**Compact air cylinder, 16 mm bore, 25 mm stroke, double acting**

**Who needs it**
- Our buyer builds clamping and testing fixtures for a large appliance maker, which reopens prices every year.
- Cylinders stand in tight rows, some on moving carriages.

**Performance**
- Stroke 25 mm, +1/0.
- Dry air, 0.07 to 1.0 MPa; proof pressure 1.5 MPa.
- Clamping force of 70 N at 0.5 MPa; return pull of at least 65 N before friction.
- 50 to 500 mm/s. Stops a 1.9 kg load at 200 mm/s, or 0.3 kg at 500 mm/s. The load runs on the buyer's guide; up to 5 N may act across the rod tip.

**Size and mass**
- Within 35 mm square and 62 mm long as delivered, retracted.
- At most 90 g.

**Must fit**
- Four M3 socket screws (ISO 4762) on a 20 mm square, from either end, heads below the face.
- Two M5 ports on one side; fittings have studs up to 4 mm long.
- Male rod end, No. 8-32 UNC-2A, at least 5 mm of full thread, with a nut. The rod can be held with a spanner.

**Use and service**
- Indoors, -5 to 60 °C, two shifts, no relubrication.
- Seals can be changed with hand tools.
- The rod thread arrives protected; the protection comes off by hand.
- A type marking is visible from the port side.

**Volume, price and making**
- 10,000 a year.
- Delivered price of at most €16, falling 2% a year.
- The maker is a small precision machining firm that also moulds small plastic parts. It has no dipping line for soft coatings, and assembles by hand.

**Design reasoning**

**1. What the brief loads the cylinder with**

A 16 mm bore has 201 mm² of area.
- Push: 101 N at 0.5 MPa, 201 N at 1.0 MPa and 302 N at proof pressure. With 30% off for friction and pressure loss, 0.5 MPa leaves 70 N for clamping.
- Stops: ½ × 1.9 kg × (0.2 m/s)² = 0.038 J. The 0.3 kg load at 500 mm/s brings the same.
- Side load: 5 N at the tip of the extended rod.

The steady forces are small. The blows at the stops, the length and the price shape the design.

**2. An 8 mm rod**

The rod takes 50 mm² from the return side, which leaves 151 mm² and 75 N at 0.5 MPa. A 10 mm rod would leave 61 N, below the 65 N asked. A 6 mm rod on the same 5 mm tail would leave only about 4 mm² of shoulder on the piston, outside the hole's chamfer. The 8 mm rod leaves 25 mm².

**3. One opening**

A through bore with two end caps is easier to machine and burnish. It also needs a second cap, gasket, ring and groove on each of 10,000 cylinders. The price aim decides for a blind bore with a solid rear wall of 3.3 mm.

The front needs a closure that opens again. Rolling the body's edge over a collar saves a ring, but shuts the seals in. A JIS 18 x 1 retaining ring holds the collar and comes out with pliers. At proof pressure the ring presses on its groove with 302 N / 23 mm² = 13 MPa.

The length adds up to 2.5 (ring and lip) + 6.5 (collar) + 25.2 (travel) + 8.8 (piston and bumpers) + 3.3 (wall) = 46.3 mm.

**4. The section follows from ports and screws**

- An M5 port needs 4 mm of full thread, 0.8 mm of tap lead and 1.2 mm of room: 6 mm. With the bore's radius of 8.02 mm and a 0.48 mm floor, half the width is 14.5 mm, so the body is 29 mm square. With the bore central, a thread 1.5 diameters deep would make it 36 mm, over the limit.
- The port land stays level with the corner lobes, because lowering it by even 0.5 mm would break through the port's floor.
- The M3 counterbores are 6.5 mm wide and 3.5 mm deep, and sink a 3 mm head by 0.5 mm. They leave 1.4 mm to the ring groove.
- The other three flanks are recessed by 2.5 mm. A plain square bar would add about 14.5 g and use up the mass margin. The same body in steel would weigh over 150 g.

At roughly 480 m of profile a year an extrusion die is worth having, so the body is extruded 6063-T6. It is sawn, faced, drilled, tapped, bored, roller burnished and hard anodised.

**5. Guiding the rod without a bush**

The rod runs greased in a hard-anodised 6061-T6 collar. Cut to 8.04 mm, the guide closes to about 8.015 mm with its 25 µm coat, which leaves the 7.98 mm rod 0.035 mm of play. The piston's rear land becomes the second support once wear brings that play past about 0.036 mm.

With the rod out, 5 N at the tip then loads the collar's front land with 5 × 51.8 / 11.1 = 23 N. Over 8 x 2.6 mm that is 1.1 MPa. When new, at 0.035 mm of play, the rod meets both of the collar's lands before the piston touches the bore. The front land then takes 52 N, and the 0.9 mm inner one 5 × 40.7 / 4.35 = 47 N, or 6.5 MPa. A collar twice as long would guide better, but makes the cylinder 65.3 mm long as delivered. The guide stays short, and the load needs its own.

**6. Fixing the piston**

An M4 socket screw has a head 4 mm high, which takes more than half of the 7.6 mm piston. It also needs locking and opens a leak path. Instead, the rod's 5 mm tail is pressed into the piston and staked into a 90° countersink. The press fit centres and seals. The 7.5 mm head carries the pull on 24 mm²: 151 / 24 = 6 MPa. A stop going out brings up to 590 / 24 = 25 MPa.

**7. Stops and starting air**

Metal bosses alone would stop a rigidly coupled load with an estimated 2.4 kN going out and 3.2 kN going in. Over the stud's 9 mm² the latter is about 355 MPa, which is at yield. The former would put about 100 MPa on the staked head and on the ring's groove. So a bumper stands 0.6 mm proud of the boss at each end of the piston, at the cost of two more pieces and 1.2 mm of length beyond the bosses.
- The bumpers are moulded in polyurethane of 95 Shore A, with a modulus of some 44 MPa. At 63 mm² and 2 mm thick, less the notches, each is about 1350 N/mm stiff.
- A bumper has to take 0.0406 J and the full push at 1.0 MPa: ½ × 1350 × x² = 40.6 + 201 × x, in N and mm. It gives 0.44 mm, at 0.59 kN. It could be a third softer before the boss strikes.
- They are 14.2 mm wide, so that the front one reaches past the collar's 12 mm seal groove onto solid wall.
- Each snaps behind the lip of its 11 mm boss. A relief in the bore's floor clears the staked head.
- Four notches let air in under each bumper. Even with none on the 56 mm² that touch the collar, (151 - 56) mm² × 0.07 MPa = 6.7 N would start the return. Seal drag is estimated at 3 N.

The front air passage opens beside a neck on the collar. The rear one is set 1.4 mm back from its port's centre, so it lies behind the retracted piston seal. No seal crosses a passage in service. In mid-stroke at 500 mm/s, air passes the 1.2 mm hole at 201 × 500 / 1.13 = 89 m/s, well below the speed of sound.

**8. Rod end, cover and label**

The rod is ground 304 bar that yields at 350 MPa or more. Its stud is 8 mm long, with no undercut and a 0.4 mm root radius. The 6 mm spanner flats run out 1.3 mm short of the retracted collar, so in service the guide and seal meet only round rod.

A peelable dip coat is ruled out by the missing dipping line. A moulded TPE cap clings to stud and nut instead. The label is polyester film, wrapped round a lobe beside the ports.

**Bought parts**
- U-ring 8 x 12 x 2.2, piston seal 16 x 11 x 2 and O-ring 14 x 1, all nitrile rubber, which suits the temperatures
- Retaining ring JIS B 2804, 18 x 1
- Nut No. 8-32
- Lithium soap grease, NLGI 2

There are no cables. Valve, throttles and hoses belong to the fixture.

**Making**
- Collar and piston: the outside, hole and grooves are turned in one chucking, so they run true; then each is faced.
- Rod: sawn, turned at both ends, flats milled, tail ground.
- Bumpers and cover: moulded in the maker's own shop.
- Burrs are removed at the ring groove and the passages, since the piston seal passes the front passage during assembly.

**Assembly**
1. Press the piston onto the rod, stake the tail, stretch on the piston seal and snap a bumper over each boss.
2. Grease the bore and slide piston and rod in. The 18 mm seat lets the seal pass the ring groove untouched, and a 30° ramp leads it into the bore.
3. Fit the U-ring, lips inward, and the O-ring to the collar.
4. Ease the collar over the rod's ramp, then spring in the retaining ring.
5. Test for leaks and for travel at 0.07 MPa.
6. Fit nut, label and cover.

For service, removing the ring frees collar, rod and piston together. With the nut off, the collar slides from the rod.

**Check against the brief**
- Stroke: met at nominal sizes, 25.2 mm between the bumpers, and 25.5 mm at rest at 1.0 MPa, as they give. The tolerances of ring, ring groove position, collar, piston, bumpers and bore depth have yet to be set so that they shorten it by 0.2 mm at most.
- Return pull: met, 75 N against 65 N. Clamping force: not shown yet. It reaches 70 N only if friction and pressure loss take no more than 30 N of the 101 N. Friction is to be tested; if it takes more, the seals must press more lightly.
- Travel from 0.07 MPa, and 50 to 500 mm/s: to be tested.
- Proof pressure: to be tested. The port floor is the thinnest wall, at about 0.75 × 1.5 × 2.1² / 0.48² = 22 MPa.
- Stopping the loads: met by estimate at room temperature, also for a rigidly coupled load. The bumpers give 0.44 of their 0.6 mm and hold the blow to about 0.59 kN, or 65 MPa in the stud. That counts the cylinder's own 21 g, which adds 0.0026 J at 500 mm/s. The bumpers' life, and their stiffness at -5 and 60 °C, are to be tested, with a rigid coupling and with one that has some give. If 60 °C softens them by more than a third, they need a harder grade. The stud's thread takes a blow at every stop, and its fatigue has to be worked out.
- 5 N across the tip: to be tested, at 1.1 to 6.5 MPa on the guide.
- Size: met, 29.1 mm square over the label and 58.8 mm long with the cover.
- Mass: met, 59 g (body) + 21 g (moving parts) + 3 g (the rest) = 83 g against 90 g.
- Screws: met, 3.5 mm holes on a 20 mm square, heads 0.5 mm below either face. Ports: met, two M5 with 4 mm of full thread. Nut: met, No. 8-32. Full thread on the rod: met, 6.2 mm. Spanner hold: met, on flats 6 mm across and 3 mm long.
- Temperature, and two shifts without relubrication: to be tested.
- Seal change: met, with ring pliers and spanners.
- Thread protection: met; the cover's grip is to be tested. Marking place: met, 4 x 20 mm of label on the port side; its print isn't in the model yet and must be added.
- Price: not costed; €16 and the yearly fall of 2% both have to be worked out before release. The blind bore, the extrusion and the lack of a bush serve it; the two bumpers add to it.

With both ports vented only seal friction holds the rod, so the fixture's valve must hold a hanging load.

design.py (build123d, millimetres) builds the pieces and their assembly, and ends with product, the parts list, where each made piece names the folder of its shop programs. Its other words: bodies: what moves as one, the first standing still; joins: how the copies of a body hold; joints: a tree, each at 0 in the pose drawn; flexible: thin and springy; stops: copies that meet at the end of a range; order: each copy with the way it comes from, and how far; show: about six seconds of the product at work; set: formed after fitting; yearly: how many are made in a year; spec: the ratings, loads, sizes and flows of such a product; drives: what moves each axis; tools: tool points with their payload.

FILE: design.py
"""Compact air cylinder: double acting, 16 mm bore, 25 mm stroke, male rod end."""
from math import asin, cos, pi, radians, sin, sqrt, tan

from build123d import *


# Every piece lies along its own Z, with +Z the way the rod extends; the ports face +Y.
BORE_D = 16
STROKE = 25
STROKE_MARGIN = 0.2  # keeps the stroke within its tolerance of +1/0
RAMP_ANGLE = 30  # the seals' lead-ins in the bore and on the rod
EDGE_BREAK = 0.2
ANODISE_UM = 25  # hard anodising of body and collar; it closes a hole by as much
ANODISE_ROOM = 0.04  # bore, seat and guide are cut so much larger, and end within H9

# Body profile
BODY_W = 29
BODY_L = 46.3
ACROSS_CORNERS = 38
RECESS_W = 16  # at the mouth; its sides slope at 45 degrees
RECESS_DEPTH = 2.5
LAND_W = 10
CHANNEL_DEPTH = 1.5
LAND_ANGLE = 15
PROFILE_R = 0.5
LOBE_R = 1

# Mounting holes, for ISO 4762 M3 screws from either end
HOLE_PITCH = 20
HOLE_D = 3.5
CBORE_D = 6.5
CBORE_DEPTH = 3.5
CBORE_BREAK = 0.1
HOLE_CHAMFER = 0.4

# Retaining ring and its groove, JIS B 2804 internal 18
SEAT_D = 18
RING_GROOVE_D = 19
RING_GROOVE_W = 1.15
RING_LIP = 1.5
RING_T = 1
RING_BACK = 2.2
RING_INNER_D = 15.8
EYE_D = 1.7
EYE_CIRCLE_D = 15
EYE_ANGLE = 42  # to each side of the gap
LUG_R = 1.9
LUG_BLEND_R = 1.2
MOUTH_CHAMFER = 0.3

# Collar
COLLAR_L = 6.5
FLANGE_L = 1.5
COLLAR_PLAY = 0.08  # under the nominal diameter, before anodising
COLLAR_END_PLAY = 0.15  # lets the ring spring in; air holds the collar against it
COLLAR_NECK_D = 14.6  # leads the front port's air into the bore
COLLAR_NECK_L = 1.6
GASKET_ID = 14
GASKET_CORD = 1
GASKET_GROOVE_D = 14.4
GASKET_GROOVE_W = 1.4
GASKET_GROOVE_AT = 2.7  # from the collar's face
ROD_GROOVE_D = 12
ROD_GROOVE_W = 2.6
ROD_GROOVE_AT = 2.8  # the long land ahead of it takes the rod's side load

# Piston: the boss at each end carries a bumper
PISTON_D = 15.9
PISTON_L = 7.6
BOSS_D = 11
BOSS_L = 1.4
BOSS_LIP_L = 0.8  # the bumper's rib snaps in behind it
BOSS_NECK_D = 10
FRONT_LAND_L = 1  # the rear land, which guides the extended rod, is the longer
PISTON_GROOVE_D = 11
PISTON_GROOVE_W = 2.4

# Bumpers: they are the stops
BUMPER_D = 14.2  # strikes the collar on its solid wall, outside the rod seal's groove
BUMPER_OUT = 0.6  # proud of the boss; the hardest blow takes 0.44 of it
NOTCH_W = 1.2  # the notches let the air in under the bumper
NOTCH_DEPTH = 0.5

# Bore
BORE_RAMP_L = 0.8
FLOOR_RELIEF_D = 8  # clears the staked head
FLOOR_RELIEF_DEPTH = 0.4

# Ports, M5 x 0.8 to ISO 261
PORT_D = 5
PORT_PITCH = 0.8
PORT_CSK_D = 5.4
FRONT_PORT_AT = 8
REAR_PORT_AT = 5.5  # from the rear face
PORT_FULL_L = 4  # full thread for a fitting's stud of up to 4 mm
PORT_RUNOUT = 0.8  # the tap's lead
PORT_DEPTH = 6
PASSAGE_D = 1.2
PASSAGE_OFFSET = 1.4  # the rear one opens behind the piston

# Piston rod; its stud is No. 8-32 UNC-2A to ASME B1.1
GUIDE_D = 8
ROD_PLAY = 0.02  # the middle of f7, to which the bar is sold
ROD_OUT = 3.5  # front face to shoulder, retracted
ROD_RAMP_L = 0.8
FLATS_AF = 6
FLATS_L = 3
FLATS_ANGLE = 35
STUD_SIZE = 4.166  # the basic size, which the nut has
STUD_D = 4.07  # class 2A allows 3.990 to 4.143
STUD_PITCH_D = 3.59  # class 2A allows 3.553 to 3.627
STUD_PITCH = 25.4 / 32
STUD_L = 8
STUD_RUNOUT = 1.2  # no undercut weakens the stud's root
STUD_ROOT_R = 0.4
STUD_CHAMFER = 0.55
TAIL_HOLE_D = 5
TAIL_PRESS = 0.025  # H7/s6, 0.007 tight at the least: the fit centres and seals, the head holds
HEAD_D = 7.5  # staked into a 90 degree countersink

# Rod nut, No. 8-32 to ASME B18.6.3: it runs free until it is locked against the user's fitting
NUT_AF = 8.73
NUT_T = 3.2
NUT_GAP = 1.3  # from the rod's shoulder
NUT_ANGLE = 13
NUT_FACE_D = 8.5
NUT_CHAMFER_ANGLE = 30

# Rod seal and piston seal, as sold: their lips are drawn into what they press on
SEAL_RUBBER = "NBR 70 Shore A"
ROD_SEAL_L = 2.2
HEEL_L = 0.9
HEEL_PLAY = 0.05
LIP_T = 0.6
LIP_PRESS = 0.2
LIP_TRIM = 0.2  # the knife-cut bevel that leaves each sealing edge free of flash
HOLLOW_W = 0.3  # at its floor
PISTON_SEAL_W = 2
RIDGE_W = 0.4
RIDGE_H = 1.3
RIDGE_PRESS = 0.15  # light enough to stroke at the lowest pressure
ROOT_PRESS = 0.05
BEAD_W = 0.6  # the band that stands on the groove's root
BEAD_H = 0.3

COVER_WALL = 0.6  # the thinnest wall that fills
COVER_TIP_T = 1
COVER_GRIP = 0.2  # on diameter
COVER_SKIRT = 2.2  # how far it reaches over the nut
COVER_TAPER = 10
COVER_BLEND_R = 1
COVER_TIP_R = 1.5
COVER_CORNER_R = 1

# Label, unprinted
LABEL_L = 20
LABEL_AT = 12.5
LABEL_LEG = 4.1  # on the top and on the side of the lobe
LABEL_T = 0.1
LABEL_R = 1

# Ratings
RATED_MPA = 0.5
MOST_MPA = 1
PROOF_MPA = 1.5
SPEED = 500  # mm/s
PAYLOAD_KG = 1.9  # on a guide of its own
IMPACT_J = 0.038  # the most that may reach a stop: the host's throttles slow a heavy load to suit

# Sizes that follow from these
HALF_W = BODY_W / 2
LOBE_CHAMFER = BODY_W - ACROSS_CORNERS / sqrt(2)
RAMP = tan(radians(RAMP_ANGLE))
COLLAR_AT = RING_LIP + RING_T
SEAT_DEPTH = COLLAR_AT + FLANGE_L + COLLAR_END_PLAY
TRAVEL = STROKE + STROKE_MARGIN
BUMPER_L = BOSS_L + BUMPER_OUT
PISTON_AT = COLLAR_AT + COLLAR_L + TRAVEL + BUMPER_OUT
BORE_DEPTH = PISTON_AT + PISTON_L + BUMPER_OUT
FLANGE_D = SEAT_D - COLLAR_PLAY
SPIGOT_D = BORE_D - COLLAR_PLAY
BORE_CUT_D = BORE_D + ANODISE_ROOM
SEAT_CUT_D = SEAT_D + ANODISE_ROOM
GUIDE_CUT_D = GUIDE_D + ANODISE_ROOM
PISTON_GROOVE_MID = BOSS_L + FRONT_LAND_L + PISTON_GROOVE_W / 2
PORT_THREAD_L = PORT_FULL_L + PORT_RUNOUT
PORT_CORE_D = PORT_D - PORT_PITCH
PORTS_AT = (FRONT_PORT_AT, BODY_L - REAR_PORT_AT)
PASSAGES_AT = (PORTS_AT[0], PORTS_AT[1] + PASSAGE_OFFSET)
ROD_D = GUIDE_D - ROD_PLAY
ROD_L = PISTON_AT + ROD_OUT
TAIL_D = TAIL_HOLE_D + TAIL_PRESS
TIP_OUT = ROD_OUT + STUD_L
NUT_OUT = ROD_OUT + NUT_GAP
PISTON_AREA = pi * BORE_D**2 / 4
RETURN_AREA = PISTON_AREA - pi * ROD_D**2 / 4
LADEN_SPEED = round(1000 * sqrt(2 * IMPACT_J / PAYLOAD_KG))
FAST_PAYLOAD_KG = round(2 * IMPACT_J / (SPEED / 1000)**2, 1)

DOWN = (Align.CENTER, Align.CENTER, Align.MAX)
UP = (Align.CENTER, Align.CENTER, Align.MIN)


def rims(part, diameter, *heights):
    """The round edges of that diameter at those heights."""
    return [e for e in part.edges().filter_by(GeomType.CIRCLE)
            if abs(2 * e.radius - diameter) < 1e-3 and any(abs(e.arc_center.Z - z) < 1e-3 for z in heights)]


def chamfered_square():
    with BuildSketch() as square:
        Rectangle(BODY_W, BODY_W)
        chamfer(square.vertices(), LOBE_CHAMFER)
        fillet(square.vertices(), LOBE_R)
    return square.sketch


def body_profile():
    """The extrusion: four lobes, three recessed flanks, and the port land between two channels."""
    square = chamfered_square()
    with BuildSketch() as profile:
        add(square)
        with PolarLocations(HALF_W - RECESS_DEPTH / 2, 3, start_angle=180, angular_range=270):
            Trapezoid(RECESS_W, RECESS_DEPTH, 45, rotation=90, mode=Mode.SUBTRACT)
        with Locations((0, HALF_W - CHANNEL_DEPTH / 2)):
            Trapezoid(RECESS_W, CHANNEL_DEPTH, 45, rotation=180, mode=Mode.SUBTRACT)
            Trapezoid(LAND_W + 2 * CHANNEL_DEPTH * tan(radians(LAND_ANGLE)), CHANNEL_DEPTH, 90 - LAND_ANGLE)
        fillet([v for v in profile.vertices() if min(abs(v.X), abs(v.Y)) < HOLE_PITCH / 2], PROFILE_R)
    return profile.sketch


def make_body():
    profile = body_profile()
    with BuildPart() as body:
        extrude(profile, -BODY_L)
        # Blind bore with the collar's seat and the seals' lead-in
        with BuildSketch(Plane.XZ):
            Polygon((0, 0), (0, -BORE_DEPTH), (BORE_CUT_D / 2, -BORE_DEPTH),
                    (BORE_CUT_D / 2, -SEAT_DEPTH - BORE_RAMP_L), (BORE_CUT_D / 2 + BORE_RAMP_L * RAMP, -SEAT_DEPTH),
                    (SEAT_CUT_D / 2, -SEAT_DEPTH), (SEAT_CUT_D / 2, -MOUTH_CHAMFER), (SEAT_CUT_D / 2 + MOUTH_CHAMFER, 0), align=None)
        revolve(axis=Axis.Z, mode=Mode.SUBTRACT)
        with Locations((0, 0, -BORE_DEPTH)):
            Cylinder(FLOOR_RELIEF_D / 2, FLOOR_RELIEF_DEPTH, align=DOWN, mode=Mode.SUBTRACT)
        with Locations((0, 0, -RING_LIP)):
            Cylinder(RING_GROOVE_D / 2, RING_GROOVE_W, align=DOWN, mode=Mode.SUBTRACT)
        # Mounting holes, counterbored at both ends
        with Locations(Plane.XY, Plane((0, 0, -BODY_L), x_dir=(1, 0, 0), z_dir=(0, 0, -1))):
            with GridLocations(HOLE_PITCH, HOLE_PITCH, 2, 2):
                CounterBoreHole(HOLE_D / 2, CBORE_D / 2, CBORE_DEPTH, BODY_L)
        chamfer(rims(body, CBORE_D, 0, -BODY_L), CBORE_BREAK)
        chamfer(rims(body, HOLE_D, -CBORE_DEPTH, CBORE_DEPTH - BODY_L), HOLE_CHAMFER)
        # Ports and their passages
        land = Plane((0, HALF_W, 0), x_dir=(0, 0, -1), z_dir=(0, 1, 0))
        with Locations(land):
            with Locations(*[(at, 0) for at in PORTS_AT]):
                CounterSinkHole(PORT_D / 2, PORT_CSK_D / 2, PORT_THREAD_L, 90)
                Hole(PORT_CORE_D / 2, PORT_DEPTH)
            with Locations(*[(at, 0) for at in PASSAGES_AT]):
                Hole(PASSAGE_D / 2, HALF_W)
    return body.part


def make_collar():
    with BuildPart() as collar:
        Cylinder(FLANGE_D / 2, FLANGE_L, align=DOWN)
        Cylinder(SPIGOT_D / 2, COLLAR_L - COLLAR_NECK_L, align=DOWN)
        Cylinder(COLLAR_NECK_D / 2, COLLAR_L, align=DOWN)
        Hole(GUIDE_CUT_D / 2)
        chamfer(rims(collar, FLANGE_D, 0, -FLANGE_L) + rims(collar, SPIGOT_D, COLLAR_NECK_L - COLLAR_L)
                + rims(collar, COLLAR_NECK_D, -COLLAR_L) + rims(collar, GUIDE_CUT_D, 0, -COLLAR_L), EDGE_BREAK)
        # Grooves for the rod seal and the tube gasket
        with Locations((0, 0, -ROD_GROOVE_AT)):
            Cylinder(ROD_GROOVE_D / 2, ROD_GROOVE_W, align=DOWN, mode=Mode.SUBTRACT)
        with BuildSketch(Plane.XZ):
            with Locations((GASKET_GROOVE_D / 2, -GASKET_GROOVE_AT)):
                Rectangle(GASKET_CORD, GASKET_GROOVE_W, align=(Align.MIN, Align.MAX))
        revolve(axis=Axis.Z, mode=Mode.SUBTRACT)
    return collar.part


def make_piston():
    with BuildPart() as piston:
        Cylinder(BOSS_NECK_D / 2, PISTON_L, align=DOWN)
        with Locations((0, 0, 0), (0, 0, BOSS_LIP_L - PISTON_L)):
            Cylinder(BOSS_D / 2, BOSS_LIP_L, align=DOWN)
        with Locations((0, 0, -BOSS_L)):
            Cylinder(PISTON_D / 2, PISTON_L - 2 * BOSS_L, align=DOWN)
        with Locations(Plane((0, 0, -PISTON_L), z_dir=(0, 0, -1))):
            CounterSinkHole(TAIL_HOLE_D / 2, HEAD_D / 2, counter_sink_angle=90)
        chamfer(rims(piston, PISTON_D, -BOSS_L, BOSS_L - PISTON_L), EDGE_BREAK)
        chamfer(rims(piston, TAIL_HOLE_D, 0), MOUTH_CHAMFER)
        # Seal groove
        with BuildSketch(Plane.XZ):
            with Locations((PISTON_GROOVE_D / 2, -PISTON_GROOVE_MID)):
                Rectangle((BORE_D - PISTON_GROOVE_D) / 2, PISTON_GROOVE_W, align=(Align.MIN, Align.CENTER))
        revolve(axis=Axis.Z, mode=Mode.SUBTRACT)
    return piston.part


def make_bumper():
    """Z = 0 is the face that strikes; the rib at the other end sits behind the boss's lip."""
    rib_top = BOSS_L - BOSS_LIP_L - BUMPER_L
    with BuildPart() as bumper:
        with BuildSketch(Plane.XZ):
            Polygon((BOSS_D / 2, 0), (BUMPER_D / 2, 0), (BUMPER_D / 2, -BUMPER_L), (BOSS_NECK_D / 2, -BUMPER_L),
                    (BOSS_NECK_D / 2, rib_top), (BOSS_D / 2, rib_top), align=None)
        revolve(axis=Axis.Z)
        # Four notches for the air
        Box(BORE_D, NOTCH_W, NOTCH_DEPTH, align=DOWN, mode=Mode.SUBTRACT)
        Box(NOTCH_W, BORE_D, NOTCH_DEPTH, align=DOWN, mode=Mode.SUBTRACT)
    return bumper.part


def make_piston_rod(staked=True):
    """Z = 0 is the shoulder that the piston bears on. Before staking, the head's metal stands on the tail."""
    head_l = (HEAD_D - TAIL_D) / 2
    upset_l = head_l * (HEAD_D**2 + HEAD_D * TAIL_D - 2 * TAIL_D**2) / (3 * TAIL_D**2)
    with BuildPart() as rod:
        with BuildSketch(Plane.XZ):
            Polygon((0, 0), (ROD_D / 2, 0), (ROD_D / 2, ROD_L - ROD_RAMP_L),
                    (ROD_D / 2 - ROD_RAMP_L * RAMP, ROD_L), (0, ROD_L), align=None)
        revolve(axis=Axis.Z)
        # Spanner flats; they run out in ramps, over which the rod seal slides on
        with BuildSketch(Plane.YZ):
            Polygon((FLATS_AF / 2, ROD_L), (FLATS_AF / 2, ROD_L - FLATS_L),
                    (FLATS_AF, ROD_L - FLATS_L - FLATS_AF / 2 / RAMP), (FLATS_AF, ROD_L), align=None)
            mirror(about=Plane.YZ)
        extrude(amount=ROD_D, both=True, mode=Mode.SUBTRACT)
        # Stud
        with Locations((0, 0, ROD_L)):
            Cylinder(STUD_D / 2, STUD_L, align=UP)
        chamfer(rims(rod, STUD_D, ROD_L + STUD_L), STUD_CHAMFER)
        fillet(rims(rod, STUD_D, ROD_L), STUD_ROOT_R)
        # Tail
        if staked:
            Cylinder(TAIL_D / 2, PISTON_L, align=DOWN)
            with Locations((0, 0, -PISTON_L)):
                Cone(HEAD_D / 2, TAIL_D / 2, head_l, align=UP)
        else:
            Cylinder(TAIL_D / 2, PISTON_L + upset_l, align=DOWN)
            chamfer(rims(rod, TAIL_D, -PISTON_L - upset_l), MOUTH_CHAMFER)
    return rod.part


def make_rod_seal():
    """A U-ring: its heel lies at Z = 0, and its lips face the pressure."""
    inner, outer = ROD_D / 2, ROD_GROOVE_D / 2
    inner_edge, middle, outer_edge = inner - LIP_PRESS, (inner + outer) / 2, outer + LIP_PRESS
    with BuildPart() as seal:
        with BuildSketch(Plane.XZ):
            Polygon((inner + HEEL_PLAY, 0), (inner + HEEL_PLAY, -HEEL_L),
                    (inner_edge, LIP_TRIM - ROD_SEAL_L), (inner_edge + LIP_TRIM, -ROD_SEAL_L), (inner_edge + LIP_T, -ROD_SEAL_L),
                    (middle - HOLLOW_W / 2, -HEEL_L), (middle + HOLLOW_W / 2, -HEEL_L),
                    (outer_edge - LIP_T, -ROD_SEAL_L), (outer_edge - LIP_TRIM, -ROD_SEAL_L), (outer_edge, LIP_TRIM - ROD_SEAL_L),
                    (outer - HEEL_PLAY, -HEEL_L), (outer - HEEL_PLAY, 0), align=None)
        revolve(axis=Axis.Z)
    return seal.part


def make_piston_seal():
    """One narrow ring whose ridge seals both ways."""
    root, crest = PISTON_GROOVE_D / 2 - ROOT_PRESS, BORE_D / 2 + RIDGE_PRESS
    with BuildPart() as seal:
        with BuildSketch(Plane.XZ):
            Polygon((root, 0), (crest, 0), (crest, RIDGE_W / 2), (crest - RIDGE_H, PISTON_SEAL_W / 2),
                    (root + BEAD_H, PISTON_SEAL_W / 2), (root, BEAD_W / 2), align=None)
            mirror(about=Plane.XZ)
        revolve(axis=Axis.Z)
    return seal.part


def make_tube_gasket():
    """Stretched into its groove, and drawn equally into the root and the bore that squeeze it."""
    with BuildPart() as gasket:
        Torus((GASKET_GROOVE_D + BORE_D) / 4, GASKET_CORD / 2)
    return gasket.part


def make_retaining_ring():
    """As it sits in its groove, with the gap toward -Y."""
    gap = radians(EYE_ANGLE) - asin(2 * (LUG_R - EDGE_BREAK) / EYE_CIRCLE_D)
    eyes = dict(radius=EYE_CIRCLE_D / 2, count=2, start_angle=270 - EYE_ANGLE, angular_range=2 * EYE_ANGLE, endpoint=True)
    with BuildPart() as ring:
        with BuildSketch():
            Circle(RING_GROOVE_D / 2)
            with Locations((0, (RING_GROOVE_D - RING_INNER_D) / 2 - RING_BACK)):
                Circle(RING_INNER_D / 2, mode=Mode.SUBTRACT)
            with PolarLocations(**eyes):
                Circle(LUG_R)
            Polygon((0, 0), (-SEAT_D * sin(gap), -SEAT_D * cos(gap)), (SEAT_D * sin(gap), -SEAT_D * cos(gap)),
                    align=None, mode=Mode.SUBTRACT)
        extrude(amount=-RING_T)
        # Each lug blends into the band
        below = ring.edges().filter_by(Axis.Z).filter_by_position(Axis.Y, -SEAT_D, -LUG_R)
        fillet(below.group_by(Axis.Y)[-1], LUG_BLEND_R)
        with PolarLocations(**eyes):
            Hole(EYE_D / 2)
    return ring.part


def make_rod_nut():
    belt_r = NUT_FACE_D / 2 + NUT_T / 2 / tan(radians(NUT_CHAMFER_ANGLE))
    with BuildPart() as nut:
        with BuildSketch():
            RegularPolygon(NUT_AF / 2, 6, major_radius=False)
        extrude(amount=NUT_T)
        # Both faces are chamfered to just inside the flats
        with BuildSketch(Plane.XZ):
            Polygon((0, 0), (NUT_FACE_D / 2, 0), (belt_r, NUT_T / 2), (NUT_FACE_D / 2, NUT_T), (0, NUT_T), align=None)
        revolve(axis=Axis.Z, mode=Mode.INTERSECT)
        Hole(STUD_SIZE / 2)
    return nut.part


def make_thread_cover():
    """Z = 0 lies on the nut's outer face."""
    stud_l = TIP_OUT - NUT_OUT - NUT_T
    stud_r, flat_r = (STUD_D - COVER_GRIP) / 2, (NUT_AF - COVER_GRIP) / 2
    slope = tan(radians(NUT_CHAMFER_ANGLE))
    flare = (stud_l + COVER_TIP_T - COVER_WALL) * tan(radians(COVER_TAPER))
    with BuildPart() as room:
        with BuildSketch():
            RegularPolygon(flat_r, 6, major_radius=False)
        extrude(amount=-COVER_SKIRT)
        Cone(NUT_FACE_D / 2 + COVER_SKIRT / slope, NUT_FACE_D / 2, COVER_SKIRT, align=DOWN, mode=Mode.INTERSECT)
        Cylinder(stud_r, stud_l, align=UP)
        chamfer(rims(room, 2 * stud_r, stud_l), STUD_CHAMFER)
    with BuildPart() as cover:
        # A tapered, domed nose over the stud that blends into the nut's face
        with BuildSketch(Plane.XZ) as section:
            Polygon((0, -COVER_SKIRT), (flat_r + (COVER_SKIRT + COVER_WALL) / slope, -COVER_SKIRT), (flat_r, COVER_WALL),
                    (stud_r + COVER_WALL + flare, COVER_WALL), (stud_r + COVER_WALL, stud_l + COVER_TIP_T), (0, stud_l + COVER_TIP_T), align=None)
            tip, root = section.vertices().sort_by(Axis.X)[2:4]
            fillet(root, COVER_BLEND_R)
            fillet(section.vertices().sort_by_distance(tip)[0], COVER_TIP_R)
        revolve(axis=Axis.Z)
        # Hexagonal skirt
        with BuildSketch() as skirt:
            RegularPolygon(flat_r + COVER_WALL, 6, major_radius=False)
            fillet(skirt.vertices(), COVER_CORNER_R)
        extrude(amount=STUD_L, both=True, mode=Mode.INTERSECT)
        add(room.part, mode=Mode.SUBTRACT)
    return cover.part


def make_label():
    """Film that is wrapped round the lobe at +X, +Y; in the body's coordinates, from Z = 0 back."""
    edge = HALF_W - LOBE_CHAMFER - LABEL_LEG
    square = chamfered_square()
    with BuildPart() as label:
        with BuildSketch():
            add(square)
            offset(amount=LABEL_T)
            add(square, mode=Mode.SUBTRACT)
            with Locations((edge, edge)):
                Rectangle(HALF_W, HALF_W, align=Align.MIN, mode=Mode.INTERSECT)
        extrude(amount=LABEL_L, dir=(0, 0, -1))
        fillet([e for e in label.edges() if abs(e.length - LABEL_T) < 1e-3
                and abs(min(e.center().X, e.center().Y) - edge) < 1e-3], LABEL_R)
    return label.part


def on_axis(depth, turn=0):
    """A place on the bore's axis, so far behind the front face."""
    return Location((0, depth, HALF_W), (90, 0, turn))


if __name__ == "__main__":
    assembly = Compound(children=[
        on_axis(0) * make_body(),  # Body-1
        on_axis(COLLAR_AT) * make_collar(),  # Collar-1
        on_axis(COLLAR_AT + ROD_GROOVE_AT) * make_rod_seal(),  # Rod seal-1
        on_axis(COLLAR_AT + GASKET_GROOVE_AT + GASKET_GROOVE_W / 2) * make_tube_gasket(),  # Tube gasket-1
        on_axis(RING_LIP) * make_retaining_ring(),  # Retaining ring-1
        on_axis(LABEL_AT) * make_label(),  # Label-1
        on_axis(PISTON_AT, FLATS_ANGLE) * make_piston_rod(),  # Piston rod-1
        on_axis(PISTON_AT) * make_piston(),  # Piston-1
        on_axis(PISTON_AT + PISTON_GROOVE_MID) * make_piston_seal(),  # Piston seal-1
        on_axis(PISTON_AT - BUMPER_OUT) * make_bumper(),  # Bumper-1
        Location((0, BORE_DEPTH, HALF_W), (-90, 0, 0)) * make_bumper(),  # Bumper-2
        on_axis(-NUT_OUT, NUT_ANGLE) * make_rod_nut(),  # Rod nut-1
        on_axis(-NUT_OUT - NUT_T, NUT_ANGLE) * make_thread_cover(),  # Thread cover-1
    ])

FRONT, REAR = [0, -1, 0], [0, 1, 0]

product = {
    "name": "Compact air cylinder, 16 mm bore, 25 mm stroke",
    "yearly": 10000,
    "pieces": {
        "Body": {"folder": "body", "material": "aluminium 6063-T6", "finish": "#c4c4b0 anodised aluminium"},
        "Collar": {"folder": "collar", "material": "aluminium 6061-T6", "finish": "#e2e2d6 anodised aluminium"},
        # The piston is chromated and runs greased in the hard-anodised bore, with no bush
        "Piston": {"folder": "piston", "material": "aluminium 6061-T6", "finish": "aluminium"},
        # The rod's 304 is cold-drawn, ground and polished bar that yields at 350 MPa or more
        "Piston rod": {"folder": "piston_rod", "material": "stainless steel 304", "finish": "stainless steel", "set": True,
                       "threads": [{"male": True, "d": STUD_SIZE, "pitch": STUD_PITCH,
                                    "from": [0, 0, ROD_L + STUD_L], "to": [0, 0, ROD_L + STUD_RUNOUT]}]},
        "Thread cover": {"folder": "thread_cover", "material": "TPE", "finish": "#cfa526 plastic"},
        # The bumpers' TPE is thermoplastic polyurethane, 95 Shore A
        "Bumper": {"folder": "bumper", "material": "TPE", "finish": "#d9cfae plastic", "flexible": True},
        "Label": {"folder": "label", "material": "PET", "finish": "white plastic"},
        "Rod seal": {"bought": f"pneumatic rod seal, U-ring with trimmed lips, {GUIDE_D} x {ROD_GROOVE_D} x {ROD_SEAL_L}, {SEAL_RUBBER}",
                     "material": "rubber NBR", "finish": "black rubber", "grams": 0.13},
        "Piston seal": {"bought": f"pneumatic piston seal, double acting, {BORE_D} x {PISTON_GROOVE_D} x {PISTON_SEAL_W}, {SEAL_RUBBER}",
                        "material": "rubber NBR", "finish": "black rubber", "grams": 0.21},
        "Tube gasket": {"bought": f"ORING {GASKET_ID}x{GASKET_CORD}", "material": "rubber NBR", "finish": "black rubber"},
        "Retaining ring": {"bought": "internal retaining ring (circlip) JIS B 2804 18 x 1, phosphated", "material": "spring steel",
                           "finish": "blackened steel", "grams": 0.7, "flexible": True},
        "Rod nut": {"bought": "hexagon nut No. 8-32 UNC, ASME B18.6.3, nickel plated", "material": "steel", "finish": "nickel", "grams": 1.3,
                    "threads": [{"male": False, "d": STUD_SIZE, "pitch": STUD_PITCH, "from": [0, 0, 0], "to": [0, 0, NUT_T]}]},
    },
    "bodies": {
        "body": ["Body-1", "Collar-1", "Rod seal-1", "Tube gasket-1", "Retaining ring-1", "Label-1"],
        "rod": ["Piston rod-1", "Piston-1", "Piston seal-1", "Bumper-1", "Bumper-2", "Rod nut-1", "Thread cover-1"],
    },
    "joins": [
        ["Piston rod-1", "Piston-1", "press"],
        ["Piston rod-1", "Piston-1", "stake"],
        ["Bumper-1", "Piston-1", "snap"],
        ["Bumper-2", "Piston-1", "snap"],
        ["Retaining ring-1", "Body-1", "snap"],
        ["Thread cover-1", "Piston rod-1", "press"],  # it only clings, and is pulled off before use
        ["Label-1", "Body-1", "glue"],
    ],
    # Air drives the slide; the round rod is free to spin in its seals.
    "joints": [{"name": "stroke", "type": "turn-slide", "on": "body", "moves": "rod", "at": [0, COLLAR_AT, HALF_W], "axis": FRONT,
                "range": [0, TRAVEL]}],
    "stops": [
        {"joint": "stroke.slide", "at": 0, "between": ["Bumper-2", "Body-1"]},
        {"joint": "stroke.slide", "at": TRAVEL, "between": ["Bumper-1", "Collar-1"]},
    ],
    # Supply: air at 0.07 to 1 MPa from the host machine's 5/2 valve. There are no cables, boards or sensors.
    # The bumpers are sized for IMPACT_J, so full speed and full payload don't go together: each is listed with the other's limit.
    # Rated and peak are the push; the pull is three quarters of it
    "drives": [{"joint": "stroke.slide", "by": ["Body-1", "Piston-1"], "rated": round(PISTON_AREA * RATED_MPA),
                "peak": round(PISTON_AREA * MOST_MPA), "speed": SPEED, "payload_kg_at_speed": FAST_PAYLOAD_KG, "brake": False}],
    "tools": [{"on": "Piston rod-1", "at": [0, -TIP_OUT, HALF_W], "payload_kg": PAYLOAD_KG, "speed_with_payload": LADEN_SPEED}],
    # Bore, rod, both lands of the guide and all seals get lithium soap grease, NLGI 2; the rod seal's hollow is packed with it.
    "order": [
        {"put": ["Body-1"]},
        {"group": "piston and rod", "steps": [
            {"put": ["Piston-1"]},
            {"put": ["Piston rod-1"], "from": FRONT, "travel": 10},  # pressed in, then staked
            {"put": ["Piston seal-1"], "from": REAR, "travel": 10},  # stretched over the rim on a cone
            {"put": ["Bumper-1"], "from": FRONT, "travel": 50},  # along the rod, then snapped over the boss
            {"put": ["Bumper-2"], "from": REAR, "travel": 10},
        ]},
        {"put": ["@piston and rod"], "from": FRONT, "travel": 45},
        {"group": "sealed collar", "steps": [
            {"put": ["Collar-1"]},
            {"put": ["Rod seal-1"], "from": REAR, "travel": 10},  # folded to pass the guide
            {"put": ["Tube gasket-1"], "from": REAR, "travel": 10},
        ]},
        {"put": ["@sealed collar"], "from": FRONT, "travel": 25},
        {"put": ["Retaining ring-1"], "from": FRONT, "travel": 20},  # squeezed with pliers on its way in
        {"put": ["Rod nut-1"], "from": FRONT, "travel": 10},
        {"put": ["Label-1"], "from": [1, 0, 1], "travel": 10},
        {"put": ["Thread cover-1"], "from": FRONT, "travel": 10},
    ],
    "show": [{"move": {"stroke.slide": to}, "seconds": seconds} for seconds in (1.8, 0.6, 0.6) for to in (TRAVEL, 0)],
    "spec": {
        "size": [BODY_W, BODY_L + TIP_OUT + COVER_TIP_T, BODY_W],
        "grams": 83,
        "impact_joules": IMPACT_J,
        "mates": [["Body-1", "M5"], ["Body-1", f"holes {HOLE_PITCH}"], ["Piston rod-1", "8-32"]],
        "loads": [{"in": "Body-1", "bar": 10 * PROOF_MPA},
                  {"on": "Piston rod-1", "newtons": round(RETURN_AREA * MOST_MPA), "way": FRONT, "at": [0, -TIP_OUT, HALF_W]},
                  {"on": "Piston rod-1", "newtons": round(PISTON_AREA * MOST_MPA), "way": REAR, "at": [0, -TIP_OUT, HALF_W]}],
        "work": [{"drive": "stroke.slide", "by": "fluid", "out": "stroke.slide", "travel": STROKE,
                  "newtons": round(0.7 * PISTON_AREA * RATED_MPA), "rated": round(PISTON_AREA * RATED_MPA)}],
        # Each port leads to its own side of the piston
        "flows": [
            {"of": "air", "bar": 10 * MOST_MPA, "in": [0, PORTS_AT[1], BODY_W - 1],
             "out": [0, BORE_DEPTH - BUMPER_L / 2, HALF_W - (BORE_D + BUMPER_D) / 4]},
            {"of": "air", "bar": 10 * MOST_MPA, "in": [0, PORTS_AT[0], BODY_W - 1],
             "out": [0, PISTON_AT - STROKE / 2, HALF_W - (BORE_D + GUIDE_D) / 4]},
        ],
    },
}
